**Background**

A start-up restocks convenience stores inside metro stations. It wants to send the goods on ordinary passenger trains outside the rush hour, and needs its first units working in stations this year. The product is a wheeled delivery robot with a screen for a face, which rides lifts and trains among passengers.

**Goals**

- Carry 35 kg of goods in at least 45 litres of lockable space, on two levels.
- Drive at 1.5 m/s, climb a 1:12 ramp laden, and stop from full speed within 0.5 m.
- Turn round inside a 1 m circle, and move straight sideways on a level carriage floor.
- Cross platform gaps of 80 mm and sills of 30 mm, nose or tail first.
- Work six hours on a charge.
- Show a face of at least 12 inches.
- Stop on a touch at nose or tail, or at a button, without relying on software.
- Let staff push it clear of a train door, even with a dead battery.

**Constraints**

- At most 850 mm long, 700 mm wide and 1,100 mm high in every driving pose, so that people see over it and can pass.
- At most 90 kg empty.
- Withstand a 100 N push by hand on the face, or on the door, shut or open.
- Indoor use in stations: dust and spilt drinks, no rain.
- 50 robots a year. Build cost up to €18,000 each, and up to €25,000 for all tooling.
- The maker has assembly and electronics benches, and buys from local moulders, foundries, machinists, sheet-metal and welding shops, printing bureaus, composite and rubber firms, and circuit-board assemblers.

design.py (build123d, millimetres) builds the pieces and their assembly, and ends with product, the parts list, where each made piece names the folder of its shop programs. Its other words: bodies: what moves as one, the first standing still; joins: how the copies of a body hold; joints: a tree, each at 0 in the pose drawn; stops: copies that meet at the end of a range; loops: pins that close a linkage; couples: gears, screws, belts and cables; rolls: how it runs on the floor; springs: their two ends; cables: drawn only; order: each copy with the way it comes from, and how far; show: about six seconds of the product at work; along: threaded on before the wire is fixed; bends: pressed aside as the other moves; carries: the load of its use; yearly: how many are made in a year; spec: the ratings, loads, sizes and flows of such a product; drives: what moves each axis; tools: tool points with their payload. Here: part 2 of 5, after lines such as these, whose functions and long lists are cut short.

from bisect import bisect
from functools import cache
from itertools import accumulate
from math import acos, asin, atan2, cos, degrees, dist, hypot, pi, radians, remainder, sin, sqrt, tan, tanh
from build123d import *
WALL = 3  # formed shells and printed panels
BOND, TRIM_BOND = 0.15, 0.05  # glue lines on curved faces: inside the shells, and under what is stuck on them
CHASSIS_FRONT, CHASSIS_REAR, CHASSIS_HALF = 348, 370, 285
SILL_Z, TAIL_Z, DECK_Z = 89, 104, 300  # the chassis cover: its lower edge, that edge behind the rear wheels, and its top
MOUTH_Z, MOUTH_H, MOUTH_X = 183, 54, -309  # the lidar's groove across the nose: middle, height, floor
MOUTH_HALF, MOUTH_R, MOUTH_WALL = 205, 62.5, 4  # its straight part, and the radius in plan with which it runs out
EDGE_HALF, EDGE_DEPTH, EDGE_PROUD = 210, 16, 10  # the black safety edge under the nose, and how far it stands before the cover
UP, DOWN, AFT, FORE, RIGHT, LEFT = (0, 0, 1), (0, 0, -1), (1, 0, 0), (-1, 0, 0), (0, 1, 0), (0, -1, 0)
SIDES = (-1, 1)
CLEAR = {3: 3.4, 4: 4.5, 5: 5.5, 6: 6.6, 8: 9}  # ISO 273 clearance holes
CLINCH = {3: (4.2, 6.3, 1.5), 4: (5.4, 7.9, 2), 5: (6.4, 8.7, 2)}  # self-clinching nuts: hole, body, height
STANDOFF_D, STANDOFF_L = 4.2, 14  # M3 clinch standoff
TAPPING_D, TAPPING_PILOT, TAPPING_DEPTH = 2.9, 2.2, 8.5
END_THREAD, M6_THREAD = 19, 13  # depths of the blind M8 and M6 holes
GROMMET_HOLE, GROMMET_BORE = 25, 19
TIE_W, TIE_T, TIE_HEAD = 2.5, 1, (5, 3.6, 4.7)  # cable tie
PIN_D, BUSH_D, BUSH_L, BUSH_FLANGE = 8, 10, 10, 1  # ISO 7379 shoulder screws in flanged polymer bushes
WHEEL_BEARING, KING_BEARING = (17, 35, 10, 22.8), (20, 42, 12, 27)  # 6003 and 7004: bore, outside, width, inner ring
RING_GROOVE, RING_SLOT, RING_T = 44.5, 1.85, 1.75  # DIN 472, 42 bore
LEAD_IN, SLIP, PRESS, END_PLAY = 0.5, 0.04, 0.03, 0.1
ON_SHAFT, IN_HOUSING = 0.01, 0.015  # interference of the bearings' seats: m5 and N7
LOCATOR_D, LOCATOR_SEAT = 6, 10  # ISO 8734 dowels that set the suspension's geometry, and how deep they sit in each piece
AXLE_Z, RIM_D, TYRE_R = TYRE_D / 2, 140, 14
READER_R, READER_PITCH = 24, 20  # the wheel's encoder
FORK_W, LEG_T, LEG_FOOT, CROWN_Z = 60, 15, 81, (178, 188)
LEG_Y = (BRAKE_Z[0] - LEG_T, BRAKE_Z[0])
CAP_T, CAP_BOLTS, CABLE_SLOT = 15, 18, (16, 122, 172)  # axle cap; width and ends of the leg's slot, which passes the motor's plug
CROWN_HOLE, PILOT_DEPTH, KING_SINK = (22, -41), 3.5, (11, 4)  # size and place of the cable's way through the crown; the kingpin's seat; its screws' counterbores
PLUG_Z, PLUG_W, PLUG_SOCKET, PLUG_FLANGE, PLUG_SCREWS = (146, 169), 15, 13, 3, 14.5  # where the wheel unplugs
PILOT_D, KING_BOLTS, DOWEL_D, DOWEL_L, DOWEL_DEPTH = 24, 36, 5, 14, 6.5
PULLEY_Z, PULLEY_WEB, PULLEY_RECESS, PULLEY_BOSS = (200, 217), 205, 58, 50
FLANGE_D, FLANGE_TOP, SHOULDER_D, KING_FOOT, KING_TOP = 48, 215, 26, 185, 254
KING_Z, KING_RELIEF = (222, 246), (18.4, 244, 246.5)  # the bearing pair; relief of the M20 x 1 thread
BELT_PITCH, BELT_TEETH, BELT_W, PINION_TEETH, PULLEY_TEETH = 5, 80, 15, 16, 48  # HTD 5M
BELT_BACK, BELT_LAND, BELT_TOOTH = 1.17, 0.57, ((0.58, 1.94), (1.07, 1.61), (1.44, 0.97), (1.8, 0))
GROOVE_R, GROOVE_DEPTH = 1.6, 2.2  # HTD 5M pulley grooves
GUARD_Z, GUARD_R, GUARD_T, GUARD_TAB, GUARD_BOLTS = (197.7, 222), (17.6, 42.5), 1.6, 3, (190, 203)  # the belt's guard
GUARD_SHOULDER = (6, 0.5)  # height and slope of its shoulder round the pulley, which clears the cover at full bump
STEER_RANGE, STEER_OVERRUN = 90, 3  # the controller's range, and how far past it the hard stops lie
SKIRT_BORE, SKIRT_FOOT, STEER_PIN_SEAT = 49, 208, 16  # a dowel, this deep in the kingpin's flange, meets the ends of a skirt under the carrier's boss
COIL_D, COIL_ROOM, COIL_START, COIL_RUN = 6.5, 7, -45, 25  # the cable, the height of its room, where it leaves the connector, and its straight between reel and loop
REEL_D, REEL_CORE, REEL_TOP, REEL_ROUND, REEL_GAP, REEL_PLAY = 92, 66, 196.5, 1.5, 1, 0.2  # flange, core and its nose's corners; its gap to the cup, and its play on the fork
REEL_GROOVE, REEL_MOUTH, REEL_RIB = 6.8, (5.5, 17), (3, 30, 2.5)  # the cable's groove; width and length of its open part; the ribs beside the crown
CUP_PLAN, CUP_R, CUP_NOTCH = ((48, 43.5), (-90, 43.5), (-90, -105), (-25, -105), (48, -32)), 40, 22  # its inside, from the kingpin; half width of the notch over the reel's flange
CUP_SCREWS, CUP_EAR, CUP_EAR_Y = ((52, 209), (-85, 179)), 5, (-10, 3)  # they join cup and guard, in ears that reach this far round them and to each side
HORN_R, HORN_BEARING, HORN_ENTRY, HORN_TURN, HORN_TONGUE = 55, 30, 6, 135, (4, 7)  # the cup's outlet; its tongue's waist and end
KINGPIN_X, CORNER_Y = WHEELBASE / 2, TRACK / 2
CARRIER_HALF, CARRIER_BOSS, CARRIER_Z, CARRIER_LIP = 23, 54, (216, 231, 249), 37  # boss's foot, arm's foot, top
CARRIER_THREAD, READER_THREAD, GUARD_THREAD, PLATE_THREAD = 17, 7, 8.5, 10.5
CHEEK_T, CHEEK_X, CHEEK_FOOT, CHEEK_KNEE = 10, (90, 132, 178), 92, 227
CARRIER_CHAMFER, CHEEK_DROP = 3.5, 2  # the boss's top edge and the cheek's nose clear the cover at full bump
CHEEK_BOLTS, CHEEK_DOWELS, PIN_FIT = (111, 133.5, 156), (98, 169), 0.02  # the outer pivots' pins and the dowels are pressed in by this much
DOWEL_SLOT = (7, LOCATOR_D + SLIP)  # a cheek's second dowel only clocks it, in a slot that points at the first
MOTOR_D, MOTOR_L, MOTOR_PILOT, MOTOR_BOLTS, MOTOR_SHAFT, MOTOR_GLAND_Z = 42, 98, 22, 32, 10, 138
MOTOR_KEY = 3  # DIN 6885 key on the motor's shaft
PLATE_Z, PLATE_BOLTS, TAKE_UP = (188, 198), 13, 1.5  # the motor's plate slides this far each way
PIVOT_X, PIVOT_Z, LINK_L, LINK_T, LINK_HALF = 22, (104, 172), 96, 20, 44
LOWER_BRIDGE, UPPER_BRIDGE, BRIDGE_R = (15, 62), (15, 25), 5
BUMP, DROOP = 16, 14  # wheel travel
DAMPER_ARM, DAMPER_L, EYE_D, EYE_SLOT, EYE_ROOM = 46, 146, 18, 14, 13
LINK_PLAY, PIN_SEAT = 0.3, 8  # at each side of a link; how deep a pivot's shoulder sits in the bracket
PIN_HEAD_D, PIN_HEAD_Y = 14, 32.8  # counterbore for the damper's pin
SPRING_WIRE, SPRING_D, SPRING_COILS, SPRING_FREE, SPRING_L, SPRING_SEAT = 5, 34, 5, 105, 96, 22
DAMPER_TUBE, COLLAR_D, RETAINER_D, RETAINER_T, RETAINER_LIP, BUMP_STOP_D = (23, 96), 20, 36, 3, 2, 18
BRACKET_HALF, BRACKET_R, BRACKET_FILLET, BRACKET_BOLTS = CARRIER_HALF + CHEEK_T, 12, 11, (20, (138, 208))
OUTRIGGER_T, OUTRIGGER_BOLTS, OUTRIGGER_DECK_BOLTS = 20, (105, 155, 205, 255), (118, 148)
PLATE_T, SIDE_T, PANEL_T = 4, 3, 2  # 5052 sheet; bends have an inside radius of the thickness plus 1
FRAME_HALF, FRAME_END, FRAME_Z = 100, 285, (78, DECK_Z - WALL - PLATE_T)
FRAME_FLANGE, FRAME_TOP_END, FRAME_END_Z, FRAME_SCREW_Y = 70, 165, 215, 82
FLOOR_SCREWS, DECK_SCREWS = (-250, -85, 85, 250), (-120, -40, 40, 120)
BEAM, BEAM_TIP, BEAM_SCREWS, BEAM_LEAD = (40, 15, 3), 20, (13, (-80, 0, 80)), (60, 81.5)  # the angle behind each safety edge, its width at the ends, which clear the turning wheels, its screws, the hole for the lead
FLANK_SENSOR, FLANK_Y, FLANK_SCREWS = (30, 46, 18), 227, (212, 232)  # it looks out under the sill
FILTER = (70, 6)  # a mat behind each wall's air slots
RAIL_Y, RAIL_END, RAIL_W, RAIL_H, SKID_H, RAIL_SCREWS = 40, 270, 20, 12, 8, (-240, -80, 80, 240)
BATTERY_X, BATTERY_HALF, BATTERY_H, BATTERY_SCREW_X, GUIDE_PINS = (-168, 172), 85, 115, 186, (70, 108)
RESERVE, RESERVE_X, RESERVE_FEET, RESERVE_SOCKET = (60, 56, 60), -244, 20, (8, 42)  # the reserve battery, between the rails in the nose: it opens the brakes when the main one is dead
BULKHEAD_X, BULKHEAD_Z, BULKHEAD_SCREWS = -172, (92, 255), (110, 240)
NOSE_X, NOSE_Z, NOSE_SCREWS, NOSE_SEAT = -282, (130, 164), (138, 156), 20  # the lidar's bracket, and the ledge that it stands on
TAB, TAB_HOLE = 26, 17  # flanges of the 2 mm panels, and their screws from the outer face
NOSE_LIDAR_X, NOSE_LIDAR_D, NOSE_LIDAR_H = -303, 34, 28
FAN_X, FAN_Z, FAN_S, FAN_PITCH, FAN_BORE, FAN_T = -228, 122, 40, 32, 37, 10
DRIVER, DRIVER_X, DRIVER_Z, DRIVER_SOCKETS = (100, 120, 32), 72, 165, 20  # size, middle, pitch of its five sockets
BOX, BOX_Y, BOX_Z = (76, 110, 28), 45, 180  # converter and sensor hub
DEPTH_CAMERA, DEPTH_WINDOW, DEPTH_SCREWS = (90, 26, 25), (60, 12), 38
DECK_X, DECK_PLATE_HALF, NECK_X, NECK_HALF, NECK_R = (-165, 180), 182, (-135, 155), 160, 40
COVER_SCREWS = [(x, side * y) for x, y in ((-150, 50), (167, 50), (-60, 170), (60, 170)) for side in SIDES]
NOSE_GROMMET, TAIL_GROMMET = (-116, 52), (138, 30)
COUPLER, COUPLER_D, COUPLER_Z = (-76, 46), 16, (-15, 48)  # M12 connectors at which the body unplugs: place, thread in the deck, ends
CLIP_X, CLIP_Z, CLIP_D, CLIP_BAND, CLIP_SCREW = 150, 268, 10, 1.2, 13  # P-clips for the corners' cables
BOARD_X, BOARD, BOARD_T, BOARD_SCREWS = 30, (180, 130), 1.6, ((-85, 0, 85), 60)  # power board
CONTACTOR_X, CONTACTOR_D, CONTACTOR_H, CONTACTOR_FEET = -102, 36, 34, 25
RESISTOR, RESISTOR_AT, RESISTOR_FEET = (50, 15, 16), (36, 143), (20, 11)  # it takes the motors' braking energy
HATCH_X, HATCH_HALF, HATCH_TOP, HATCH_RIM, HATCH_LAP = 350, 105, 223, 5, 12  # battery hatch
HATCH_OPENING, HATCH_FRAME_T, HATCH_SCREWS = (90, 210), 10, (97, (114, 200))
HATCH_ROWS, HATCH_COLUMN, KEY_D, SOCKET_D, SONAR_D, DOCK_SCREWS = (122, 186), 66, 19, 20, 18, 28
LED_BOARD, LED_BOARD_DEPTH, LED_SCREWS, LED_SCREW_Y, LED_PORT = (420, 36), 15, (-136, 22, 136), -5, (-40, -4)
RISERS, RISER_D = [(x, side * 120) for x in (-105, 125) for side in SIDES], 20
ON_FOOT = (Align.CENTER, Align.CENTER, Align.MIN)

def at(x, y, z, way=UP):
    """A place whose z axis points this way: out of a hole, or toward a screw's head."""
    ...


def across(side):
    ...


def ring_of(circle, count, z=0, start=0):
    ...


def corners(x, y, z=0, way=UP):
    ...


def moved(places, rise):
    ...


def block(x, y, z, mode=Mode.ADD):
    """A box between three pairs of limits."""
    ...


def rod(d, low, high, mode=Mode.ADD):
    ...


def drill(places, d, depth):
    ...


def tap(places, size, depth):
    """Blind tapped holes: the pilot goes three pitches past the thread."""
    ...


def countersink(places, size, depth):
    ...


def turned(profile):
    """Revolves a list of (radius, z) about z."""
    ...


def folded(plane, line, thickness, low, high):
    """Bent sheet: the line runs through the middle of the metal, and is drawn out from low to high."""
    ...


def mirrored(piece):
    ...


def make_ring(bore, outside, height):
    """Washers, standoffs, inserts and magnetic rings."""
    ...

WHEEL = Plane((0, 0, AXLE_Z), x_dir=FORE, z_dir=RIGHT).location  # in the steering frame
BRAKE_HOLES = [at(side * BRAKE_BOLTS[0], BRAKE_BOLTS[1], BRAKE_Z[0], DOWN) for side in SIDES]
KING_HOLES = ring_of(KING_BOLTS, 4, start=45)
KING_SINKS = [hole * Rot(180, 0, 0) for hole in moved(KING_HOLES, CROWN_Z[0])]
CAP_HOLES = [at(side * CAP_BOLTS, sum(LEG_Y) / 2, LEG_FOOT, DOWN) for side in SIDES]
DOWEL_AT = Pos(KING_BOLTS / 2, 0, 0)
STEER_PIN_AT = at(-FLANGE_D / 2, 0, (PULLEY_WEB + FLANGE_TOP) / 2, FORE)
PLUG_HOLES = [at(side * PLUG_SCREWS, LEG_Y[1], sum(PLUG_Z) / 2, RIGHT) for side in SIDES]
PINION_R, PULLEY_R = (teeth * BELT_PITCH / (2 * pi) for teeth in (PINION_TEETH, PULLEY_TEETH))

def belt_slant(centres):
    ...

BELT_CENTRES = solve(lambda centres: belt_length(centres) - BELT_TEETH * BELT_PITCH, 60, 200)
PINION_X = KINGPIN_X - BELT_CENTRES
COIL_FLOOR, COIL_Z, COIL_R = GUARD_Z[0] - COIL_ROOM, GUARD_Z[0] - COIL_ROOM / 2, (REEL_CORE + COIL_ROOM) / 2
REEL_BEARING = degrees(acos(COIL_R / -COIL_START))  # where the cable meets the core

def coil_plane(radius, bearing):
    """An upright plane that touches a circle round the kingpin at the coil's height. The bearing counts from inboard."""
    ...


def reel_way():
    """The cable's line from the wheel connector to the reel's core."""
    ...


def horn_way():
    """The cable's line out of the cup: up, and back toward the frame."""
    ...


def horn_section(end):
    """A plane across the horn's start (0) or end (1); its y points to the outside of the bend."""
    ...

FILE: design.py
def make_fork():
    with BuildPart() as fork:
        with BuildSketch(Plane.XY.offset(CROWN_Z[0])):
            Circle(FORK_W / 2)
            Rectangle(FORK_W, -LEG_Y[0], align=(Align.CENTER, Align.MAX))
        extrude(amount=CROWN_Z[1] - CROWN_Z[0])
        block((-FORK_W / 2, FORK_W / 2), LEG_Y, (LEG_FOOT, CROWN_Z[0]))
        with BuildSketch(Plane.XZ.offset(-LEG_Y[1])):
            with Locations((0, AXLE_Z - 10)):
                SlotCenterToCenter(20, WHEEL_BEARING[0] + SLIP, rotation=90)  # the axle's seat
            with Locations((0, sum(CABLE_SLOT[1:]) / 2)):
                SlotOverall(CABLE_SLOT[2] - CABLE_SLOT[1], CABLE_SLOT[0], rotation=90)
        extrude(amount=LEG_T, mode=Mode.SUBTRACT)
        drill([at(0, 0, CROWN_Z[1])], PILOT_D, PILOT_DEPTH)
        drill([at(0, CROWN_HOLE[1], CROWN_Z[1])], CROWN_HOLE[0], CROWN_Z[1] - CROWN_Z[0])
        chamfer([wire.edge() for wire in fork.faces().sort_by(Axis.Z)[-1].inner_wires()], LEAD_IN)
        drill(moved(KING_HOLES, CROWN_Z[1]), CLEAR[6], CROWN_Z[1] - CROWN_Z[0])
        drill(KING_SINKS, *KING_SINK)
        drill(PLUG_HOLES, 4, LEG_T)
        drill(moved([DOWEL_AT], CROWN_Z[1]), DOWEL_D, DOWEL_DEPTH)
        drill([WHEEL * hole for hole in moved(BRAKE_HOLES, LEG_T)], CLEAR[5], LEG_T)
        tap(CAP_HOLES, 6, M6_THREAD)
    return fork.part


def make_cable_reel():
    """The cable comes up through its nose, which leads the next turn past it. It has a groove for each hand of corner."""
    foot, (mouth, open_length), (rib, rib_length, rib_depth) = CROWN_Z[1], REEL_MOUTH, REEL_RIB
    spread_x, side = REEL_D * tan(radians(REEL_BEARING)), FORK_W / 2 + REEL_PLAY
    with BuildPart() as reel:
        with BuildSketch(Plane.XY.offset(foot)) as nose:
            with Locations((0, COIL_START + REEL_CORE / 2)):
                Circle(REEL_CORE / 2)
            Polygon((0, 0), (-spread_x, -REEL_D), (spread_x, -REEL_D), align=None, mode=Mode.INTERSECT)
            fillet([v for v in nose.vertices() if v.X > 1], REEL_ROUND)
            Circle(REEL_CORE / 2)
        extrude(amount=REEL_TOP - foot)
        rod(REEL_D, foot, COIL_FLOOR)
        block((side, side + rib), (-rib_length, 0), (foot - rib_depth, foot))
        chamfer(reel.edges().group_by(Axis.Z)[0].sort_by(Axis.X)[0], 2 * LEAD_IN)
        with BuildSketch(Plane((0, COIL_START, PLUG_Z[1]))):
            Circle(REEL_GROOVE / 2)
        sweep(path=reel_way(), mode=Mode.SUBTRACT)
        with Locations(coil_plane(COIL_R, REEL_BEARING)):
            block((-open_length, 0), (0, COIL_ROOM), (-mouth / 2, mouth / 2), Mode.SUBTRACT)
        split(bisect_by=Plane.YZ)
        mirror(about=Plane.YZ)
        rod(PULLEY_BOSS + 2 * REEL_PLAY, foot, REEL_TOP, Mode.SUBTRACT)
    return reel.part


def make_wheel_connector():
    """A socket on the leg's inner face, with the motor's angled plug in the leg's slot; it grips the cables that it ends."""
    (low, high), (back, face) = PLUG_Z, LEG_Y
    with BuildPart() as connector:
        block((-PLUG_W / 2, PLUG_W / 2), (back + 1, face), (low, high - 6))
        block((-PLUG_W / 2 - 2, PLUG_W / 2 + 2), (face, face + PLUG_SOCKET), PLUG_Z)
        block((-PLUG_SCREWS - 5, PLUG_SCREWS + 5), (face, face + PLUG_FLANGE), PLUG_Z)
        fillet(connector.edges().filter_by(Axis.Y).filter_by(lambda edge: abs(edge.center().X) > PLUG_SCREWS), 4)
        drill(moved(PLUG_HOLES, PLUG_FLANGE), CLEAR[4], PLUG_FLANGE)
    return connector.part


def make_axle_cap():
    with BuildPart() as cap:
        Box(FORK_W, LEG_T, CAP_T, align=ON_FOOT)
        drill([at(side * CAP_BOLTS, 0, CAP_T) for side in SIDES], CLEAR[6], CAP_T)
    return cap.part


def toothed(teeth):
    """An HTD pulley's outline, with a groove on the x axis."""
    tip = teeth * BELT_PITCH / (2 * pi) - BELT_LAND
    with BuildSketch() as outline:
        Circle(tip)
        with PolarLocations(tip - GROOVE_DEPTH + GROOVE_R + 1, teeth):
            SlotCenterToCenter(2, 2 * GROOVE_R, mode=Mode.SUBTRACT)
    return outline.sketch


def make_steering_pulley():
    foot, (low, high) = CROWN_Z[1], PULLEY_Z
    with BuildPart() as pulley:
        extrude(toothed(PULLEY_TEETH).moved(Pos(0, 0, low)), high - low)
        rod(PULLEY_BOSS, foot, low)
        rod(PULLEY_RECESS, PULLEY_WEB, high, Mode.SUBTRACT)
        rod(PILOT_D, foot, high, Mode.SUBTRACT)
        drill(moved(KING_HOLES, PULLEY_WEB), CLEAR[6], PULLEY_WEB - foot)
        drill(moved([DOWEL_AT], PULLEY_WEB), DOWEL_D, PULLEY_WEB - foot)
    return pulley.part


def kingpin_profile():
    """From the threaded end and from the pilot, each up to the flange's rim."""
    journal, pilot, flange, foot = KING_BEARING[0] / 2, (PILOT_D - SLIP) / 2, FLANGE_D / 2, KING_FOOT
    seat, (_, low, high) = journal + ON_SHAFT / 2, KING_RELIEF
    top = [(journal - 0.8, KING_TOP), (journal, KING_TOP - 0.8), (journal, high), (seat, low), (seat, KING_Z[0]), (SHOULDER_D / 2, KING_Z[0]), (SHOULDER_D / 2, FLANGE_TOP), (flange - LEAD_IN, FLANGE_TOP), (flange, FLANGE_TOP - LEAD_IN)]
    return top, [(pilot - LEAD_IN, foot), (pilot, foot + LEAD_IN), (pilot, PULLEY_WEB), (flange - LEAD_IN, PULLEY_WEB), (flange, PULLEY_WEB + LEAD_IN)]


def make_kingpin():
    top, foot = kingpin_profile()
    root, low, high = KING_RELIEF
    with BuildPart() as kingpin:
        turned([(0, KING_TOP), *top[:3], (root / 2, high), (root / 2, low), *top[3:], *foot[::-1], (0, KING_FOOT)])
        drill(moved(KING_HOLES, FLANGE_TOP), 6, FLANGE_TOP - PULLEY_WEB)
        drill([STEER_PIN_AT], LOCATOR_D - PIN_FIT, STEER_PIN_SEAT)
    return kingpin.part


def make_kingpin_nut():
    with BuildPart() as nut:  # KM4
        turned([(10, 0), (13, 0), (16, 1.7), (16, 6), (10, 6)])
        with PolarLocations(16, 4):
            Box(4, 4, 6, align=ON_FOOT, mode=Mode.SUBTRACT)
    return nut.part


def belt_point(along, out):
    """A point of the belt, counted from behind the pinion; the pinion is at the origin, the pulley on +x."""
    half, slant = BELT_TEETH * BELT_PITCH / 2, belt_slant(BELT_CENTRES)
    side, along = (1, along) if 0 <= along <= half else (-1, abs(remainder(along, 2 * half)))
    wrap, run = PINION_R * (pi / 2 - slant), BELT_CENTRES * cos(slant)
    straight = min(max(along - wrap, 0), run)
    turn = min(along, wrap) / PINION_R + max(along - wrap - run, 0) / PULLEY_R
    if along > wrap + run:
        return BELT_CENTRES - (PULLEY_R + out) * cos(turn), side * (PULLEY_R + out) * sin(turn)
    return straight * cos(slant) - (PINION_R + out) * cos(turn), side * (straight * sin(slant) + (PINION_R + out) * sin(turn))


def round_both(small, large):
    """An outline round pinion and pulley with these radii."""
    slant = asin((large - small) / BELT_CENTRES)
    near, far = ((x - r * sin(slant), r * cos(slant)) for x, r in ((0, small), (BELT_CENTRES, large)))
    with BuildSketch() as outline:
        with BuildLine():
            ThreePointArc((near[0], -near[1]), (-small, 0), near)
            Line(near, far)
            ThreePointArc(far, (BELT_CENTRES + large, 0), (far[0], -far[1]))
            Line((far[0], -far[1]), (near[0], -near[1]))
        make_face()
    return outline.sketch


def make_steering_belt():
    tooth = [(-along, depth) for along, depth in BELT_TOOTH[::-1]] + list(BELT_TOOTH)
    with BuildPart() as belt:
        with BuildSketch():
            add(round_both(PINION_R + BELT_BACK, PULLEY_R + BELT_BACK))
            Polygon(*[belt_point(k * BELT_PITCH + along, -BELT_LAND - depth) for k in range(BELT_TEETH) for along, depth in tooth][::-1], align=None, mode=Mode.SUBTRACT)
        extrude(amount=BELT_W / 2, both=True)
    return belt.part


def make_pinion():
    low, high = PULLEY_Z
    with BuildPart() as pinion:
        extrude(toothed(PINION_TEETH).moved(Pos(0, 0, low)), high - low)
        rod(28, low - 1.5, low)
        rod(28, high, high + 1.5)
        rod(19, high + 1.5, high + 9.5)
        rod(MOTOR_SHAFT, low - 2, high + 10, Mode.SUBTRACT)
        block((-MOTOR_KEY / 2, MOTOR_KEY / 2), (-MOTOR_SHAFT / 2 - 1.4, 0), (low - 2, high + 10), Mode.SUBTRACT)
        drill([at(0, 10, high + 5.5, RIGHT)], 4, 10)
    return pinion.part


def make_steering_motor():
    """Its face is on z = 0 and its cable leaves toward +y."""
    with BuildPart() as motor:
        rod(MOTOR_D, -MOTOR_L, 0)
        chamfer(motor.edges().filter_by(GeomType.CIRCLE), 1)
        turned([(0, 0), (MOTOR_PILOT / 2 - SLIP, 0), (MOTOR_PILOT / 2 - SLIP, 2), (0, 2)])
        with Locations(at(0, 0, MOTOR_GLAND_Z - PLATE_Z[0], RIGHT)):
            rod(10, 0, MOTOR_D / 2 + 1)
        drill(ring_of(MOTOR_BOLTS, 4), 4, 8)
        rod(MOTOR_SHAFT + 0.1, -10, 2, Mode.SUBTRACT)
    return motor.part


def make_steering_motor_shaft():
    """With the key that it is sold with, toward -y."""
    with BuildPart() as shaft:
        rod(MOTOR_SHAFT - 0.02, -10, 38)
        chamfer(shaft.edges().group_by(Axis.Z)[-1], LEAD_IN)
        with BuildSketch(Plane.XZ):
            with Locations((0, 22)):
                SlotOverall(16, MOTOR_KEY, rotation=90)
        extrude(amount=MOTOR_SHAFT / 2 + 1.2)
    return shaft.part


# ---------------------------------------------------------------- upright and suspension
OUTER_PIVOT_X, DAMPER_X, DAMPER_TOP = PIVOT_X + LINK_L, PIVOT_X + DAMPER_ARM, PIVOT_Z[0] + DAMPER_L
ARM_INSIDE = BRACKET_HALF + BUSH_FLANGE + LINK_PLAY
LINK_RANGE = (-degrees(asin(DROOP / LINK_L)), degrees(asin(BUMP / LINK_L)))
DAMPER_RANGE = [hypot(DAMPER_ARM * (1 - cos(radians(a))), DAMPER_L - DAMPER_ARM * sin(radians(a))) - DAMPER_L for a in LINK_RANGE[::-1]]
STEER_READER = Pos(KINGPIN_X - 33, 0, CARRIER_Z[1]) * Rot(180, 0, 90)
STEER_READER_HOLES = [STEER_READER * Pos(side * READER_PITCH / 2, 0) for side in SIDES]
SKIRT_ENDS = [Rot(0, 0, -side * STEER_OVERRUN) * Pos(LOCATOR_D / 2, 0) for side in SIDES]  # where the stop pin's flank lies at each lock, from the kingpin
CARRIER_HOLES = [at(x, side * CARRIER_HALF, sum(CARRIER_Z[1:]) / 2, across(side)) for side in SIDES for x in CHEEK_BOLTS]
CARRIER_DOWELS = [at(x, side * CARRIER_HALF, sum(CARRIER_Z[1:]) / 2, across(side)) for side in SIDES for x in CHEEK_DOWELS]
GUARD_HOLES = [at(x, side * CARRIER_HALF, sum(CARRIER_Z[1:]) / 2, across(side)) for side in SIDES for x in GUARD_BOLTS]
CUP_HOLES = [at(KINGPIN_X + x, 0, z, RIGHT) for x, z in CUP_SCREWS]
PLATE_HOLES = [at(PINION_X + end * PLATE_BOLTS, side * CARRIER_HALF, sum(PLATE_Z) / 2, across(side)) for side in SIDES for end in SIDES]
MOTOR_HOLES = [Pos(PINION_X, 0) * hole for hole in ring_of(MOTOR_BOLTS, 4, PLATE_Z[1])]
BRACKET_HOLES = [at(PIVOT_X, side * BRACKET_BOLTS[0], z, AFT) for side in SIDES for z in BRACKET_BOLTS[1]]
BRACKET_DOWELS = [at(PIVOT_X, 0, z, AFT) for z in BRACKET_BOLTS[1]]


def pivots(x, heights, half=BRACKET_HALF):
    return [at(x, side * half, z, across(side)) for side in SIDES for z in heights]


def carrier_outline():
    with BuildSketch() as outline:
        with Locations((CHEEK_X[0], 0)):
            Rectangle(KINGPIN_X - CHEEK_X[0], 2 * CARRIER_HALF, align=(Align.MIN, Align.CENTER))
        with Locations((KINGPIN_X, 0)):
            Circle(CARRIER_BOSS / 2)
        fillet([v for v in outline.vertices() if CHEEK_X[0] < v.X < KINGPIN_X], 12)
    return outline.sketch


def make_carrier():
    foot, arm, top = CARRIER_Z
    with BuildPart() as carrier:
        with BuildSketch(Plane.XY.offset(arm)):
            SlotCenterPoint((0, 0), (KINGPIN_X, 0), CARRIER_BOSS)
        extrude(amount=top - arm)
        chamfer(carrier.edges().group_by(Axis.Z)[-1], CARRIER_CHAMFER)
        extrude(carrier_outline().moved(Pos(0, 0, arm)), top - arm, mode=Mode.INTERSECT)
        with Locations((KINGPIN_X, 0)):
            rod(CARRIER_BOSS, SKIRT_FOOT, arm)
            rod(CARRIER_LIP, foot, top, Mode.SUBTRACT)
            rod(KING_BEARING[1] - IN_HOUSING, foot, KING_Z[1], Mode.SUBTRACT)
        with BuildSketch(Plane((KINGPIN_X, 0, SKIRT_FOOT))):
            Circle(SKIRT_BORE / 2)
            with Locations(*SKIRT_ENDS):
                Rectangle(CARRIER_BOSS, 2 * CARRIER_BOSS, align=(Align.MAX, Align.CENTER))
        extrude(amount=foot - SKIRT_FOOT, mode=Mode.SUBTRACT)  # the kingpin's flange and its stop pin turn in here
        chamfer(carrier.faces().filter_by(Plane.XY).sort_by(Axis.Z)[1].inner_wires()[0].edges(), LEAD_IN)
        with Locations((KINGPIN_X, 0)):
            rod(RING_GROOVE, KING_Z[0] - RING_SLOT, KING_Z[0], Mode.SUBTRACT)
        tap(CARRIER_HOLES, 6, CARRIER_THREAD)
        drill(CARRIER_DOWELS, LOCATOR_D - PIN_FIT, CARRIER_HALF)
        tap(STEER_READER_HOLES, 3, READER_THREAD)
        tap(GUARD_HOLES, 4, GUARD_THREAD)
    return carrier.part


def guard_sections(inset):
    """The guard's outline, this far inside its skin, at its floor, under its shoulder and at its roof."""
    (low, high), (small, large), (height, slope) = GUARD_Z, GUARD_R, GUARD_SHOULDER
    steps = ((low + inset, 0), (high - height, 0), (high - inset, slope * (height - inset)))
    return [round_both(small - inset, large - inset - lean).moved(Pos(PINION_X, 0, z)) for z, lean in steps]


def coil_cup():
    """The flat room in which the cable's loop grows and shrinks, and the horn on whose tongue the cable is tied; about the kingpin."""
    outside, (waist, tip) = COIL_ROOM + 2 * GUARD_T, HORN_TONGUE
    with BuildSketch() as room:
        Polygon(*CUP_PLAN, align=None)
        fillet(room.vertices(), CUP_R)
    with BuildPart() as cup:
        with BuildSketch(Plane.XY.offset(COIL_FLOOR - GUARD_T)):
            add(room.sketch)
            offset(amount=GUARD_T)
        extrude(amount=outside)
        extrude(room.sketch.moved(Pos(0, 0, COIL_FLOOR)), COIL_ROOM, mode=Mode.SUBTRACT)
        rod(REEL_D + 2 * REEL_GAP, CROWN_Z[1], COIL_FLOOR + REEL_GAP, Mode.SUBTRACT)
        block((-CUP_NOTCH, CUP_NOTCH), (0, REEL_D), (CROWN_Z[1], COIL_FLOOR + REEL_GAP), Mode.SUBTRACT)
        for size, mode in ((outside, Mode.ADD), (COIL_ROOM, Mode.SUBTRACT)):
            with BuildSketch(horn_section(0)):
                Rectangle(size, size)
            sweep(path=horn_way(), mode=mode)
        with Locations(horn_section(1)):
            block((-COIL_D / 2, COIL_D / 2), (COIL_D / 2, outside / 2), (0, waist))
            block((-outside / 2, outside / 2), (COIL_D / 2, outside / 2), (waist, tip))
    return cup.part


@cache
def whole_guard():
    """Two halves shut in the belt and its pulleys and, under them, the cable's coil; the motor's plate is their floor under the pinion. Its y runs outboard."""
    (low, high), reader = GUARD_Z, STEER_READER.position.X
    over, under = (hole.position for hole in CUP_HOLES)
    with BuildPart() as guard:
        loft(guard_sections(0), ruled=True)
        block((KINGPIN_X, over.X + CUP_EAR), CUP_EAR_Y, (low, over.Z + CUP_EAR))
        loft(guard_sections(GUARD_T), ruled=True, mode=Mode.SUBTRACT)
        with Locations((KINGPIN_X, 0)):
            add(coil_cup())
            rod(PULLEY_BOSS + 2, low, PULLEY_Z[0], Mode.SUBTRACT)
            rod(CARRIER_BOSS + 0.6, PULLEY_Z[1], high, Mode.SUBTRACT)
        block((under.X - CUP_EAR, under.X + CUP_EAR), CUP_EAR_Y, (under.Z - CUP_EAR, COIL_FLOOR))
        with Locations((PINION_X, 0)):
            rod(25, PULLEY_Z[1], high, Mode.SUBTRACT)  # the pinion's hub
        block((reader - 5.5, KINGPIN_X), (-6.5, 6.5), (PULLEY_Z[1], high), Mode.SUBTRACT)  # the encoder's head
        block((0, PINION_X + MOTOR_D / 2 + TAKE_UP + 1), (-BRACKET_HALF, BRACKET_HALF), (low, low + GUARD_T), Mode.SUBTRACT)
        for side in SIDES:
            block((GUARD_BOLTS[0] - 6, GUARD_BOLTS[1] + 6), (side * CARRIER_HALF, side * (CARRIER_HALF + GUARD_TAB)), (high, CARRIER_Z[2] - 3))
        drill(moved(GUARD_HOLES, GUARD_TAB), CLEAR[4], GUARD_TAB)
        drill(moved(CUP_HOLES, CUP_EAR_Y[1]), CLEAR[3], CUP_EAR_Y[1])
        drill(CUP_HOLES, TAPPING_PILOT, TAPPING_DEPTH)
    return guard.part


def guard_half(keep):
    with BuildPart() as half:
        add(whole_guard())
        split(bisect_by=Plane.XZ, keep=keep)
    return half.part


def make_right_belt_guard():
    """The outboard half."""
    return guard_half(Keep.BOTTOM)


def make_left_belt_guard():
    return mirrored(make_right_belt_guard())


def make_left_cable_cup():
    """The inboard half."""
    return guard_half(Keep.TOP)


def make_right_cable_cup():
    return mirrored(make_left_cable_cup())


def make_cable_tie():
    """Drawn tight round the cable, which runs along z, and the horn's tongue on its +y side."""
    with BuildSketch() as bundle:
        Circle(COIL_D / 2)
        Rectangle(COIL_D, COIL_ROOM / 2 + GUARD_T, align=(Align.CENTER, Align.MIN))
    with BuildPart() as tie:
        with BuildSketch():
            add(bundle.sketch)
            offset(amount=TIE_T)
            add(bundle.sketch, mode=Mode.SUBTRACT)
        extrude(amount=TIE_W / 2, both=True)
        with Locations((0, -(COIL_D + TIE_T) / 2)):
            Box(*TIE_HEAD, align=(Align.CENTER, Align.MAX, Align.CENTER))
    return tie.part


def make_cheek():
    """Flat, as it is cut: its y is the corner's z."""
    (back, waist, nose), (_, arm, top) = CHEEK_X, CARRIER_Z
    with BuildPart() as cheek:
        with BuildSketch() as flat:
            Polygon((back, CHEEK_FOOT), (waist, CHEEK_FOOT), (waist, CHEEK_KNEE), (nose, arm), (nose, top - CHEEK_DROP), (waist, top), (back, top), align=None)
            fillet(flat.vertices(), 6)
            with Locations(((back + waist) / 2, MOTOR_GLAND_Z)):
                SlotOverall(36, 18, rotation=90, mode=Mode.SUBTRACT)  # the motor's cable
            with Locations(*[(PINION_X + end * PLATE_BOLTS, sum(PLATE_Z) / 2) for end in SIDES]):
                SlotCenterToCenter(2 * TAKE_UP, CLEAR[5], mode=Mode.SUBTRACT)
            with Locations((CHEEK_DOWELS[1], (arm + top) / 2)):
                SlotOverall(*DOWEL_SLOT, mode=Mode.SUBTRACT)
        extrude(amount=CHEEK_T)
        drill([at(x, (arm + top) / 2, CHEEK_T) for x in CHEEK_BOLTS], CLEAR[6], CHEEK_T)
        drill([at(CHEEK_DOWELS[0], (arm + top) / 2, CHEEK_T)], LOCATOR_D, CHEEK_T)
        drill([at(OUTER_PIVOT_X, z, CHEEK_T) for z in PIVOT_Z], PIN_D - PIN_FIT, CHEEK_T)
    return cheek.part


def make_motor_plate():
    with BuildPart() as plate:
        block((PINION_X - MOTOR_D / 2, PINION_X + MOTOR_D / 2), (-CARRIER_HALF, CARRIER_HALF), PLATE_Z)
        with Locations((PINION_X, 0)):
            rod(MOTOR_PILOT, *PLATE_Z, Mode.SUBTRACT)
        countersink(MOTOR_HOLES, 4, PLATE_Z[1] - PLATE_Z[0])
        tap(PLATE_HOLES, 5, PLATE_THREAD)
    return plate.part


def link_gaps(bridge, damper=False):
    """What is cut from a link's plan: the room between its arms at each end, and the slot for the damper's eye."""
    with BuildSketch() as gaps:
        with Locations((bridge[0], 0)):
            RectangleRounded(LINK_L, 2 * ARM_INSIDE, BRIDGE_R, align=(Align.MAX, Align.CENTER))
        with Locations((bridge[1], 0)):
            RectangleRounded(LINK_L + LINK_T, 2 * ARM_INSIDE, BRIDGE_R, align=(Align.MIN, Align.CENTER))
        if damper:
            with Locations((DAMPER_ARM + 10, 0)):
                SlotCenterToCenter(42, EYE_SLOT)
    return gaps.sketch


def link(bridge, damper):
    with BuildPart() as link:
        with BuildSketch(Plane.XZ):
            SlotCenterPoint((LINK_L / 2, 0), (LINK_L, 0), LINK_T)
        extrude(amount=LINK_HALF, both=True)
        extrude(link_gaps(bridge, damper), LINK_T, both=True, mode=Mode.SUBTRACT)
        drill([at(x, LINK_HALF, 0, RIGHT) for x in (0, LINK_L)], BUSH_D, 2 * LINK_HALF)
        if damper:
            drill([at(DAMPER_ARM, LINK_HALF, 0, RIGHT)], PIN_HEAD_D, LINK_HALF - PIN_HEAD_Y)
            drill([at(DAMPER_ARM, LINK_HALF, 0, RIGHT)], PIN_D, LINK_HALF)
            tap([at(DAMPER_ARM, -EYE_SLOT / 2, 0, RIGHT)], 6, M6_THREAD)
    return link.part


def make_lower_link():
    return link(LOWER_BRIDGE, damper=True)


def make_upper_link():
    return link(UPPER_BRIDGE, damper=False)


def bracket_outline():
    """Seen from the side: its y is the corner's z."""
    back, foot, top = OUTRIGGER_T / 2, PIVOT_Z[0] - BRACKET_R, DAMPER_TOP + BRACKET_R
    with BuildSketch() as outline:
        Polygon((back, foot), (PIVOT_X, foot), (PIVOT_X, top - 2 * BRACKET_R), (DAMPER_X, top - 2 * BRACKET_R), (DAMPER_X, top), (back, top), align=None)
        with Locations(*[(PIVOT_X, z) for z in PIVOT_Z], (DAMPER_X, DAMPER_TOP)):
            Circle(BRACKET_R)
        fillet([v for v in outline.vertices() if abs(v.X - PIVOT_X) < 0.01 and v.Y > foot + 1], BRACKET_FILLET)
    return outline.sketch


def make_pivot_bracket():
    with BuildPart() as bracket:
        extrude(Plane.XZ * bracket_outline(), BRACKET_HALF, both=True)
        block((DAMPER_X - EYE_ROOM, DAMPER_X + EYE_ROOM), (-EYE_SLOT / 2, EYE_SLOT / 2), (DAMPER_TOP - EYE_ROOM, DAMPER_TOP + EYE_ROOM), Mode.SUBTRACT)
        drill(BRACKET_HOLES, CLEAR[8], PIVOT_X)
        drill(BRACKET_DOWELS, LOCATOR_D, PIVOT_X)
        drill(pivots(PIVOT_X, PIVOT_Z), PIN_D, PIN_SEAT)
        tap(moved(pivots(PIVOT_X, PIVOT_Z), -PIN_SEAT), 6, M6_THREAD)
        drill([at(DAMPER_X, BRACKET_HALF, DAMPER_TOP, RIGHT)], PIN_D, BRACKET_HALF)
        tap([at(DAMPER_X, -EYE_SLOT / 2, DAMPER_TOP, RIGHT)], 6, M6_THREAD)
    return bracket.part


def eye(z):
    with Locations(at(0, 0, z, RIGHT)):
        rod(EYE_D, END_PLAY - EYE_SLOT / 2, EYE_SLOT / 2 - END_PLAY)
        rod(PIN_D + 0.06, -EYE_SLOT, EYE_SLOT, Mode.SUBTRACT)

def make_damper_body():
    """Its piston meets the ends of the bore at bump and at droop."""
    low, high, r, top = 66 + DAMPER_RANGE[0], 76 + DAMPER_RANGE[1], DAMPER_TUBE[0] / 2, DAMPER_TUBE[1]
    with BuildPart() as body:
        turned([(0, 5), (6, 5), (6, SPRING_SEAT - 3), (18, SPRING_SEAT - 3), (18, SPRING_SEAT), (r, SPRING_SEAT), (r, top), (4.05, top), (4.05, high), (8, high), (8, low), (0, low)])
        eye(0)
    return body.part


def make_damper_rod():
    top, collar = SPRING_SEAT + SPRING_L + RETAINER_T, COLLAR_D / 2
    with BuildPart() as piston:
        turned([(0, 66), (7.95, 66), (7.95, 76), (4, 76), (4, top), (collar, top), (collar, top + 4), (6, top + 4), (6, DAMPER_L - 5), (0, DAMPER_L - 5)])
        eye(DAMPER_L)
    return piston.part


def make_spring_retainer():
    """Its spigot stands in the spring and the rod's collar in its recess, so it comes out only with the spring pressed down."""
    seat = SPRING_SEAT + SPRING_L
    with BuildPart() as retainer:
        rod(RETAINER_D, seat, seat + RETAINER_T + RETAINER_LIP)
        rod(DAMPER_TUBE[0], seat - RETAINER_T, seat)
        rod(COLLAR_D + 2 * END_PLAY, seat + RETAINER_T, DAMPER_L, Mode.SUBTRACT)
        with BuildSketch():
            SlotCenterPoint((10, 0), (20, 0), 8.1)
        extrude(amount=DAMPER_L, mode=Mode.SUBTRACT)
    return retainer.part


def make_bump_stop():
    """It stands on the damper's tube. The retainer meets it at the laden ride height, and presses it by 40% at full bump."""
    with BuildPart() as stop:
        rod(BUMP_STOP_D, DAMPER_TUBE[1], SPRING_SEAT + SPRING_L - RETAINER_T)
        rod(8.1, 0, DAMPER_L, Mode.SUBTRACT)
    return stop.part


def make_spring():
    """The room that its coils take, as fitted."""
    return make_ring(SPRING_D - 2 * SPRING_WIRE, SPRING_D, SPRING_L)


OUTRIGGER_EDGE_HOLES = [at(FRAME_HALF, z, 0, FORE) for z in OUTRIGGER_BOLTS] + [at(y, FRAME_Z[1], 0, RIGHT) for y in OUTRIGGER_DECK_BOLTS]
FLANK_HOLES = [at(y, PIVOT_Z[0] - BRACKET_R, 0, LEFT) for y in FLANK_SCREWS]


def make_outrigger():
    """Flat, as it is cut: its x is the robot's y, its y the robot's z."""
    top, end, shoulder = FRAME_Z[1], CORNER_Y + BRACKET_HALF, DAMPER_TOP + BRACKET_R
    with BuildPart() as outrigger:
        with BuildSketch() as flat:
            Polygon((FRAME_HALF, PIVOT_Z[0] - BRACKET_R), (end, PIVOT_Z[0] - BRACKET_R), (end, shoulder), (DECK_PLATE_HALF - 10, top), (FRAME_HALF, top), align=None)
            fillet(flat.vertices().group_by(Axis.X)[-1], 10)
            with Locations((FRAME_HALF + 56, 183)):
                RectangleRounded(52, 140, 16, mode=Mode.SUBTRACT)
        extrude(amount=OUTRIGGER_T / 2, both=True)
        drill([at(CORNER_Y + side * BRACKET_BOLTS[0], z, OUTRIGGER_T / 2) for side in SIDES for z in BRACKET_BOLTS[1]], CLEAR[8], OUTRIGGER_T)
        drill([at(CORNER_Y, z, OUTRIGGER_T / 2) for z in BRACKET_BOLTS[1]], LOCATOR_D - PIN_FIT, OUTRIGGER_T)
        tap(OUTRIGGER_EDGE_HOLES, 8, END_THREAD)
        tap(FLANK_HOLES, 4, GUARD_THREAD)
    return outrigger.part


# ---------------------------------------------------------------- chassis frame
FLOOR_Z, DECK_TOP = FRAME_Z[0] - PLATE_T, DECK_Z - WALL
INSIDE, RAIL_TOP = FRAME_HALF - SIDE_T, FRAME_Z[0] + RAIL_H  # between the side walls; the battery's seat
TAB_SCREWS = [(BULKHEAD_X - TAB_HOLE, z) for z in BULKHEAD_SCREWS] + [(NOSE_X + TAB_HOLE, z) for z in NOSE_SCREWS]
DRIVER_HOLES, BOX_HOLES = corners(DRIVER[0] / 2 - 6, DRIVER[1] / 2 - 6, 0, DOWN), corners(BOX[0] / 2 - 8, BOX[1] / 2 - 8, 0, DOWN)
FAN_HOLES = corners(FAN_PITCH / 2, FAN_PITCH / 2, 0, DOWN)
RESERVE_HOLES = [at(side * RESERVE_FEET, 0, 0, DOWN) for side in SIDES]
INTAKE = (-FAN_X, FAN_Z + 25)
DEPTH_HOLES = [at(side * DEPTH_SCREWS, 0, 0, DOWN) for side in SIDES]
DEPTH_BACK_HOLES = [at(side * DEPTH_SCREWS, 0, DEPTH_CAMERA[2]) for side in SIDES]
NOSE_LEDGE = MOUTH_Z - NOSE_LIDAR_H / 2
NOSE_LIDAR_HOLES = [at(NOSE_X - 12, side * 9, NOSE_LEDGE, DOWN) for side in SIDES]
FLOOR_X = (EDGE_DEPTH - EDGE_PROUD + BEAM[2] - CHASSIS_FRONT, CHASSIS_REAR - EDGE_DEPTH + EDGE_PROUD - BEAM[2])
BEAMS = [Pos(x + end * BEAM[2], 0, FLOOR_Z - BEAM[2]) * Rot(0, 0, 180 * (end > 0)) for end, x in zip(SIDES, FLOOR_X)]
BEAM_HOLES = [at(BEAM_SCREWS[0], y, 0, DOWN) for y in BEAM_SCREWS[1]]
RESISTOR_HOLES = [(RESISTOR_AT[0] + side * RESISTOR_FEET[0], RESISTOR_AT[1] + side * RESISTOR_FEET[1]) for side in SIDES]
BOARD_HOLES = [(x, side * BOARD_SCREWS[1]) for x in BOARD_SCREWS[0] for side in SIDES]
CONTACTOR_HOLES = [(CONTACTOR_X, side * CONTACTOR_FEET) for side in SIDES]
COUPLERS = [(COUPLER[0], side * COUPLER[1]) for side in SIDES]
DRIVER_SOCKET_Y = FRAME_HALF + DRIVER[2] / 2
GROMMETS = [(x, side * y) for x, y in (NOSE_GROMMET, TAIL_GROMMET, (-DRIVER_X, DRIVER_SOCKET_Y), (DRIVER_X, DRIVER_SOCKET_Y)) for side in SIDES]


def upright(x, y, z, way):
    """The place of a unit on an upright panel: its y stays up."""
    return Plane((x, y, z), x_dir=Vector(UP).cross(Vector(way)), z_dir=way).location


def driver_at(end, side):
    return upright(end * DRIVER_X, side * FRAME_HALF, DRIVER_Z, across(side))


def fan_at(side):
    return upright(FAN_X, side * INSIDE, FAN_Z, across(-side))


def box_at(side):
    return upright(BULKHEAD_X - PANEL_T, side * BOX_Y, BOX_Z, FORE)


def make_right_wall():
    foot, top = FRAME_Z
    web, knee = FRAME_HALF - SIDE_T / 2, top - 10
    with BuildPart() as wall:
        folded(Plane.YZ, [(FRAME_FLANGE, foot + SIDE_T / 2), (web, foot + SIDE_T / 2), (web, top - SIDE_T / 2), (FRAME_FLANGE, top - SIDE_T / 2)], SIDE_T, -FRAME_END, FRAME_END)
        with BuildSketch(Plane.XZ):
            Polygon((FRAME_TOP_END, knee), (FRAME_TOP_END + 30, knee), (FRAME_END, FRAME_END_Z), (FRAME_END, top), (FRAME_TOP_END, top), align=None)
            mirror(about=Plane.YZ)
            with Locations((FAN_X, FAN_Z)):
                Circle(FAN_BORE / 2)
            with Locations(INTAKE), GridLocations(12, 0, 5, 1):
                SlotOverall(60, 6, rotation=90)  # the air comes in here
        extrude(amount=-FRAME_HALF, mode=Mode.SUBTRACT)
        drill([at(0, FRAME_HALF, z, RIGHT) for z in OUTRIGGER_BOLTS], CLEAR[8], SIDE_T)
        drill([at(x, FRAME_HALF, z, RIGHT) for x, z in TAB_SCREWS], CLEAR[5], SIDE_T)
        drill([driver_at(end, 1) * hole for end in SIDES for hole in moved(DRIVER_HOLES, SIDE_T)], CLEAR[4], SIDE_T)
        drill([at(end * CLIP_X, FRAME_HALF, CLIP_Z - CLIP_SCREW, RIGHT) for end in SIDES], CLINCH[4][0], SIDE_T)
        drill([fan_at(1) * hole for hole in moved(FAN_HOLES, SIDE_T)], CLEAR[3], SIDE_T)
        drill([at(x, FRAME_SCREW_Y, foot + SIDE_T) for x in FLOOR_SCREWS] + [at(x, FRAME_SCREW_Y, top) for x in DECK_SCREWS], CLINCH[5][0], SIDE_T)
    return wall.part


def make_left_wall():
    return mirrored(make_right_wall())


def make_floor():
    with BuildPart() as floor:
        with BuildSketch(Plane.XY.offset(FLOOR_Z)):
            with Locations((sum(FLOOR_X) / 2, 0)):
                RectangleRounded(FLOOR_X[1] - FLOOR_X[0] - 2 * LEAD_IN, 2 * FRAME_HALF, 6)
            with Locations((NOSE_LIDAR_HOLES[0].position.X, 0)):
                SlotOverall(32, 14, rotation=90, mode=Mode.SUBTRACT)  # a driver reaches the lidar's screws through it
        extrude(amount=PLATE_T)
        drill([at(x, side * y, FRAME_Z[0]) for xs, y in ((FLOOR_SCREWS, FRAME_SCREW_Y), (RAIL_SCREWS, RAIL_Y)) for x in xs for side in SIDES], CLEAR[5], PLATE_T)
        drill([beam * hole for beam in BEAMS for hole in moved(BEAM_HOLES, -BEAM[2])], CLINCH[5][0], PLATE_T)
        drill([at(RESERVE_X + side * RESERVE_FEET, 0, FRAME_Z[0]) for side in SIDES], CLEAR[4], PLATE_T)
    return floor.part


def make_bumper_beam():
    """Its heel lies on the y axis; the safety edge is stuck on its upright leg."""
    width, height, wall = BEAM
    with BuildPart() as beam:
        with BuildSketch(Plane.XZ):
            Polygon((0, 0), (width, 0), (width, wall), (wall, wall), (wall, height), (0, height), align=None)
        extrude(amount=EDGE_HALF, both=True)
        with BuildSketch():
            Polygon((width, FRAME_HALF), (width, EDGE_HALF), (BEAM_TIP, EDGE_HALF), align=None)
            mirror(about=Plane.XZ)
        extrude(amount=height, both=True, mode=Mode.SUBTRACT)
        drill(BEAM_HOLES, CLEAR[5], wall)
        drill([at(0, BEAM_LEAD[0], BEAM_LEAD[1] - FLOOR_Z + wall, FORE)], 5, wall)
    return beam.part


def make_battery_rail():
    with BuildPart() as rail:
        Box(2 * RAIL_END, RAIL_W, RAIL_H, align=ON_FOOT)
        drill([at(x, 0, RAIL_H) for x in (*RAIL_SCREWS, BATTERY_SCREW_X)], 5, RAIL_H)
    return rail.part


def make_skid():
    """It hangs from z = 0."""
    with BuildPart() as skid:
        with BuildSketch(Plane.XZ):
            Polygon((-RAIL_END, 0), (SKID_H - RAIL_END, -SKID_H), (RAIL_END - SKID_H, -SKID_H), (RAIL_END, 0), align=None)
        extrude(amount=RAIL_W / 2, both=True)
        countersink([at(x, 0, -SKID_H, DOWN) for x in RAIL_SCREWS], 5, SKID_H)
    return skid.part


def cross_panel(face, way, half, heights):
    """A panel across the robot with a flange at each side; the flanges point this way from its outer face."""
    web, side = face + way * PANEL_T / 2, half - PANEL_T / 2
    folded(Plane.XY, [(face + way * TAB, -side), (web, -side), (web, side), (face + way * TAB, side)], PANEL_T, *heights)


def tab_holes(x, half, heights):
    return [at(x, side * half, z, across(side)) for side in SIDES for z in heights]


def make_bulkhead():
    with BuildPart() as bulkhead:
        cross_panel(BULKHEAD_X, -1, INSIDE, BULKHEAD_Z)
        drill(tab_holes(BULKHEAD_X - TAB_HOLE, INSIDE, BULKHEAD_SCREWS), CLINCH[5][0], PANEL_T)
        drill([box_at(side) * hole for side in SIDES for hole in moved(BOX_HOLES, PANEL_T)], CLEAR[4], PANEL_T)
        drill([at(BULKHEAD_X, side * GUIDE_PINS[0], GUIDE_PINS[1], AFT) for side in SIDES], 8.5, PANEL_T)
    return bulkhead.part


def make_nose_bracket():
    web, ledge = NOSE_X + PANEL_T / 2, NOSE_LEDGE - PANEL_T / 2
    with BuildPart() as bracket:
        cross_panel(NOSE_X, 1, INSIDE, NOSE_Z)
        folded(Plane.XZ, [(web, NOSE_Z[0]), (web, ledge), (NOSE_X - NOSE_SEAT, ledge)], PANEL_T, -NOSE_LIDAR_D / 2, NOSE_LIDAR_D / 2)
        drill(tab_holes(NOSE_X + TAB_HOLE, INSIDE, NOSE_SCREWS), CLINCH[5][0], PANEL_T)
        drill(moved(NOSE_LIDAR_HOLES, PANEL_T), CLEAR[3], PANEL_T)
    return bracket.part


def make_deck():
    (front, rear), half = DECK_X, DECK_PLATE_HALF
    with BuildPart() as deck:
        with BuildSketch(Plane.XY.offset(DECK_TOP)) as flat:
            Polygon((front, 40 - half), (front + 50, -half), (rear, -half), (rear, half), (front + 50, half), (front, half - 40), align=None)
            fillet(flat.vertices(), 20)
            for places, d in ((GROMMETS, GROMMET_HOLE), (RISERS, CLEAR[8]), (COVER_SCREWS, CLINCH[4][0]), (CONTACTOR_HOLES, CLINCH[4][0]), (RESISTOR_HOLES, CLINCH[3][0]), (COUPLERS, COUPLER_D + 0.3)):
                with Locations(*places):
                    Circle(d / 2, mode=Mode.SUBTRACT)
        extrude(amount=-PLATE_T)
        drill([at(x, side * FRAME_SCREW_Y, DECK_TOP) for x in DECK_SCREWS for side in SIDES], CLEAR[5], PLATE_T)
        drill([at(0, side * y, DECK_TOP) for y in OUTRIGGER_DECK_BOLTS for side in SIDES], CLEAR[8], PLATE_T)
        drill([at(BOARD_X + x, y, DECK_TOP) for x, y in BOARD_HOLES], STANDOFF_D, PLATE_T)
    return deck.part


# ---------------------------------------------------------------- bought electrics
def socket(place, size=(14, 10), height=6):
    with Locations(place):
        Box(*size, height, align=ON_FOOT)


def case(size, holes, fins=0):
    """An electronic unit on z = 0, with tapped feet and cooling fins."""
    length, width, height = size
    with BuildSketch() as plan:
        RectangleRounded(length, width, 4)
    extrude(plan.sketch, height)
    if fins:
        with Locations((0, 0, height)), GridLocations((length - 16) / (fins - 1), 0, fins, 1):
            Box(4, width, 10, mode=Mode.SUBTRACT)
    drill(holes, 4, 9)


def make_driver():
    with BuildPart() as driver:
        case(DRIVER, DRIVER_HOLES, fins=11)
        for k in range(-2, 3):
            socket(upright(k * DRIVER_SOCKETS, DRIVER[1] / 2, DRIVER[2] / 2, RIGHT), (16, 12))
    return driver.part


def make_converter():
    with BuildPart() as converter:
        case(BOX, BOX_HOLES, fins=8)
        for x in (-24, 0, 24):
            socket(upright(x, BOX[1] / 2, BOX[2] / 2, RIGHT), (16, 12))
        for x in (-24, 24):
            socket(upright(x, -BOX[1] / 2, BOX[2] / 2, LEFT), (8, 6), 4)
    return converter.part


def make_sensor_hub():
    with BuildPart() as hub:
        case(BOX, BOX_HOLES)
        for x in (-24, 0, 24):
            socket(upright(x, BOX[1] / 2, BOX[2] / 2, RIGHT), (16, 12))
        socket(Pos(20, 3, BOX[2]))
    return hub.part


def make_battery():
    (front, rear), half, top = BATTERY_X, BATTERY_HALF, RAIL_TOP + BATTERY_H
    with BuildPart() as battery:
        block(BATTERY_X, (-half, half), (RAIL_TOP, top))
        fillet(battery.edges().filter_by(Axis.X), 6)
        block((rear, BATTERY_SCREW_X + 10), (-RAIL_Y - 15, RAIL_Y + 15), (RAIL_TOP, RAIL_TOP + 3))
        drill([at(BATTERY_SCREW_X, side * RAIL_Y, RAIL_TOP + 3) for side in SIDES], CLEAR[5], 3)
        folded(Plane.XY, [(rear, -26), (rear + 28, -26), (rear + 28, 26), (rear, 26)], 6, RAIL_TOP + 40, RAIL_TOP + 54)  # handle
        with Locations(*[at(front, side * GUIDE_PINS[0], GUIDE_PINS[1], FORE) for side in SIDES]):
            rod(8, 0, 10)
            with Locations((0, 0, 10)):
                Cone(4, 2, 3, align=ON_FOOT)
        for y, z in ((-60, top - 25), (60, top - 25), (60, top - 60)):
            socket(upright(rear, y, z, AFT), (22, 14))
        socket(upright(rear, -20, top - 25, AFT), (12, 8))  # data
    return battery.part


def make_reserve_battery():
    x, z = RESERVE_SOCKET
    with BuildPart() as battery:
        case(RESERVE, RESERVE_HOLES)
        socket(upright(x, -RESERVE[1] / 2, z, LEFT))
    return battery.part


def make_contactor():
    with BuildPart() as contactor:
        with BuildSketch():
            SlotCenterToCenter(2 * CONTACTOR_FEET, 14, rotation=90)
        extrude(amount=3)
        rod(CONTACTOR_D, 0, CONTACTOR_H)
        with Locations((0, -8), (0, 8)):
            rod(8, 0, CONTACTOR_H + 4)  # main terminals
        socket(Pos(11, 0, CONTACTOR_H), (6, 8), 3)  # coil
        drill([at(0, side * CONTACTOR_FEET, 3) for side in SIDES], CLEAR[4], 3)
    return contactor.part


def make_braking_resistor():
    (length, width, height), (x, y) = RESISTOR, RESISTOR_FEET
    with BuildPart() as resistor:
        Box(length, width, height, align=ON_FOOT)
        fillet(resistor.edges().filter_by(Axis.X).group_by(Axis.Z)[-1], 4)
        for side in SIDES:
            block((side * (x - 5), side * length / 2), (0, side * (y + 3.5)), (0, 2))
        drill([at(side * x, side * y, 2) for side in SIDES], CLEAR[3], 2)
    return resistor.part


def make_fan_frame():
    with BuildPart() as frame:
        with BuildSketch():
            RectangleRounded(FAN_S, FAN_S, 3)
        extrude(amount=FAN_T)
        rod(FAN_BORE, 0, FAN_T, Mode.SUBTRACT)
        rod(21, 0, 2)
        with PolarLocations(14, 3, 90):
            Box(10, 3, 2, align=ON_FOOT)
        drill(FAN_HOLES, TAPPING_PILOT, FAN_T)
    return frame.part


def make_fan_rotor():
    with BuildPart() as rotor:
        rod(21, 2.2, FAN_T - 0.5)
        with PolarLocations(13.5, 7), Locations((0, 0, FAN_T / 2 + 1)):
            Box(8, 8.5, 0.8, rotation=(38, 0, 0))
    return rotor.part


def make_nose_lidar():
    back, low, high = NOSE_X - NOSE_LIDAR_X, -NOSE_LIDAR_H / 2, NOSE_LIDAR_H / 2
    with BuildPart() as lidar:
        rod(NOSE_LIDAR_D, low, high)
        block((0, back), (-NOSE_LIDAR_D / 2, NOSE_LIDAR_D / 2), (low, high))
        drill([Pos(-NOSE_LIDAR_X, 0, -MOUTH_Z) * hole for hole in NOSE_LIDAR_HOLES], 3, 8)
        socket(upright(back, 0, 0, AFT), height=3)
    return lidar.part


def make_depth_camera():
    """It looks toward -z."""
    with BuildPart() as camera:
        with BuildSketch():
            SlotOverall(*DEPTH_CAMERA[:2])
        extrude(amount=DEPTH_CAMERA[2])
        drill([at(x, 0, 0, DOWN) for x in (-22, 0, 22)], 9, 1)
        drill(DEPTH_HOLES + DEPTH_BACK_HOLES, 4, 9)
        socket(Pos(0, 0, DEPTH_CAMERA[2]), height=3)
    return camera.part


def make_safety_edge():
    """Its back is on x = 0."""
    with BuildPart() as edge:
        block((-EDGE_DEPTH, 0), (-EDGE_HALF, EDGE_HALF), (0, BEAM[1]))
        fillet(edge.edges().filter_by(Axis.Y).group_by(Axis.X)[0], 6)
    return edge.part


def make_flank_sensor():
    """It hangs from z = 0 and looks toward +y."""
    length, width, height = FLANK_SENSOR
    with BuildPart() as sensor:
        with BuildSketch():
            RectangleRounded(length, width, 3)
        extrude(amount=-height)
        drill([at(x, width / 2, -height / 2, RIGHT) for x in (-6, 6)], 8, 0.5)
        drill([at(0, y - FLANK_Y, 0) for y in FLANK_SCREWS], CLEAR[4], height)
    return sensor.part


def make_filter_mat():
    with BuildPart() as mat:
        Box(FILTER[0], FILTER[0], FILTER[1], align=ON_FOOT)
    return mat.part


def make_panel_part(d, face):
    """A key switch, socket or sensor for a round hole: its collar stands on z = 0."""
    with BuildPart() as part:
        turned([(0, -30), (d / 2 - 1, -30), (d / 2, -29), (d / 2, 0), (d / 2 + 2.5, 0), (d / 2 + 2.5, 3), (d / 2 + 1.5, 4), (0, 4)])
        if face == "key":
            block((-1, 1), (-4, 4), (-6, 4), Mode.SUBTRACT)
        else:
            rod(d - 4, -6 if face == "pins" else 3.5, 4, Mode.SUBTRACT)
        if face == "pins":
            with PolarLocations(4, 3):
                rod(2.5, -6, 2)
    return part.part


def make_panel_nut(d):
    with BuildPart() as nut:
        with BuildSketch():
            RegularPolygon(d / 2 + 2.5, 6, major_radius=False)
        extrude(amount=4)
        rod(d, 0, 4, Mode.SUBTRACT)
    return nut.part


def make_deck_connector():
    """An M12 panel socket with its cable plug screwed in; its flange stands on z = 0."""
    (low, high), r = COUPLER_Z, COUPLER_D / 2
    with BuildPart() as connector:
        turned([(0, low), (r - 1, low), (r, low + 1), (r, 0), (10, 0), (10, 4), (7.5, 4), (7.5, 16), (6.5, 16), (7, 34), (4.5, high), (0, high)])
    return connector.part


def make_cable_clip():
    """Its legs lie on z = 0, toward +x; the cables run along y."""
    r = CLIP_D / 2 + CLIP_BAND
    with BuildPart() as clip:
        with BuildSketch(Plane.XZ):
            Rectangle(CLIP_SCREW + 5, 2 * CLIP_BAND, align=(Align.MIN, Align.MIN))
            with Locations((0, r)):
                Circle(r)
                Circle(CLIP_D / 2, mode=Mode.SUBTRACT)
        extrude(amount=5, both=True)
        fillet(clip.edges().filter_by(Axis.Z).group_by(Axis.X)[-1], 4)
        drill([at(CLIP_SCREW, 0, 2 * CLIP_BAND)], 4.4, 2 * CLIP_BAND)
    return clip.part


DOCK_HOLES = [at(side * DOCK_SCREWS, 0, 0, DOWN) for side in SIDES]


def make_dock_contacts():
    with BuildPart() as contacts:
        case((2 * DOCK_SCREWS + 16, 26, 11), DOCK_HOLES)
        for side in SIDES:
            block((side * 6, side * 30), (-8, 8), (11, 12.5))
    return contacts.part


def make_power_board():
    with BuildPart() as board:
        with BuildSketch():
            RectangleRounded(*BOARD, 3)
        extrude(amount=BOARD_T)
        drill([at(x, y, BOARD_T) for x, y in BOARD_HOLES], 3.2, BOARD_T)
    return board.part


def make_light_board():
    with BuildPart() as board:
        with BuildSketch():
            RectangleRounded(*LED_BOARD, 2)
        extrude(amount=BOARD_T)
        drill([at(x, LED_SCREW_Y, BOARD_T) for x in LED_SCREWS], 3.2, BOARD_T)
    return board.part


# ---------------------------------------------------------------- chassis cover
DISC_X = MOUTH_X + MOUTH_WALL - MOUTH_R  # the groove's ends are rounded about this line
MOUTH_BACK = MOUTH_X + MOUTH_WALL - BOND
HATCH_FACE = HATCH_X + PANEL_T
HATCH_HOLES = [at(HATCH_X, side * HATCH_SCREWS[0], z, AFT) for side in SIDES for z in HATCH_SCREWS[1]]
REAR_CAMERA = upright(HATCH_X, 0, HATCH_ROWS[1], FORE)
DOCK = upright(HATCH_FACE, 0, HATCH_ROWS[0], AFT)
KEY_AT, SOCKET_AT = (upright(HATCH_FACE, side * HATCH_COLUMN, HATCH_ROWS[1], AFT) for side in SIDES)
SONARS = [upright(HATCH_FACE, side * HATCH_COLUMN, HATCH_ROWS[0], AFT) for side in SIDES]
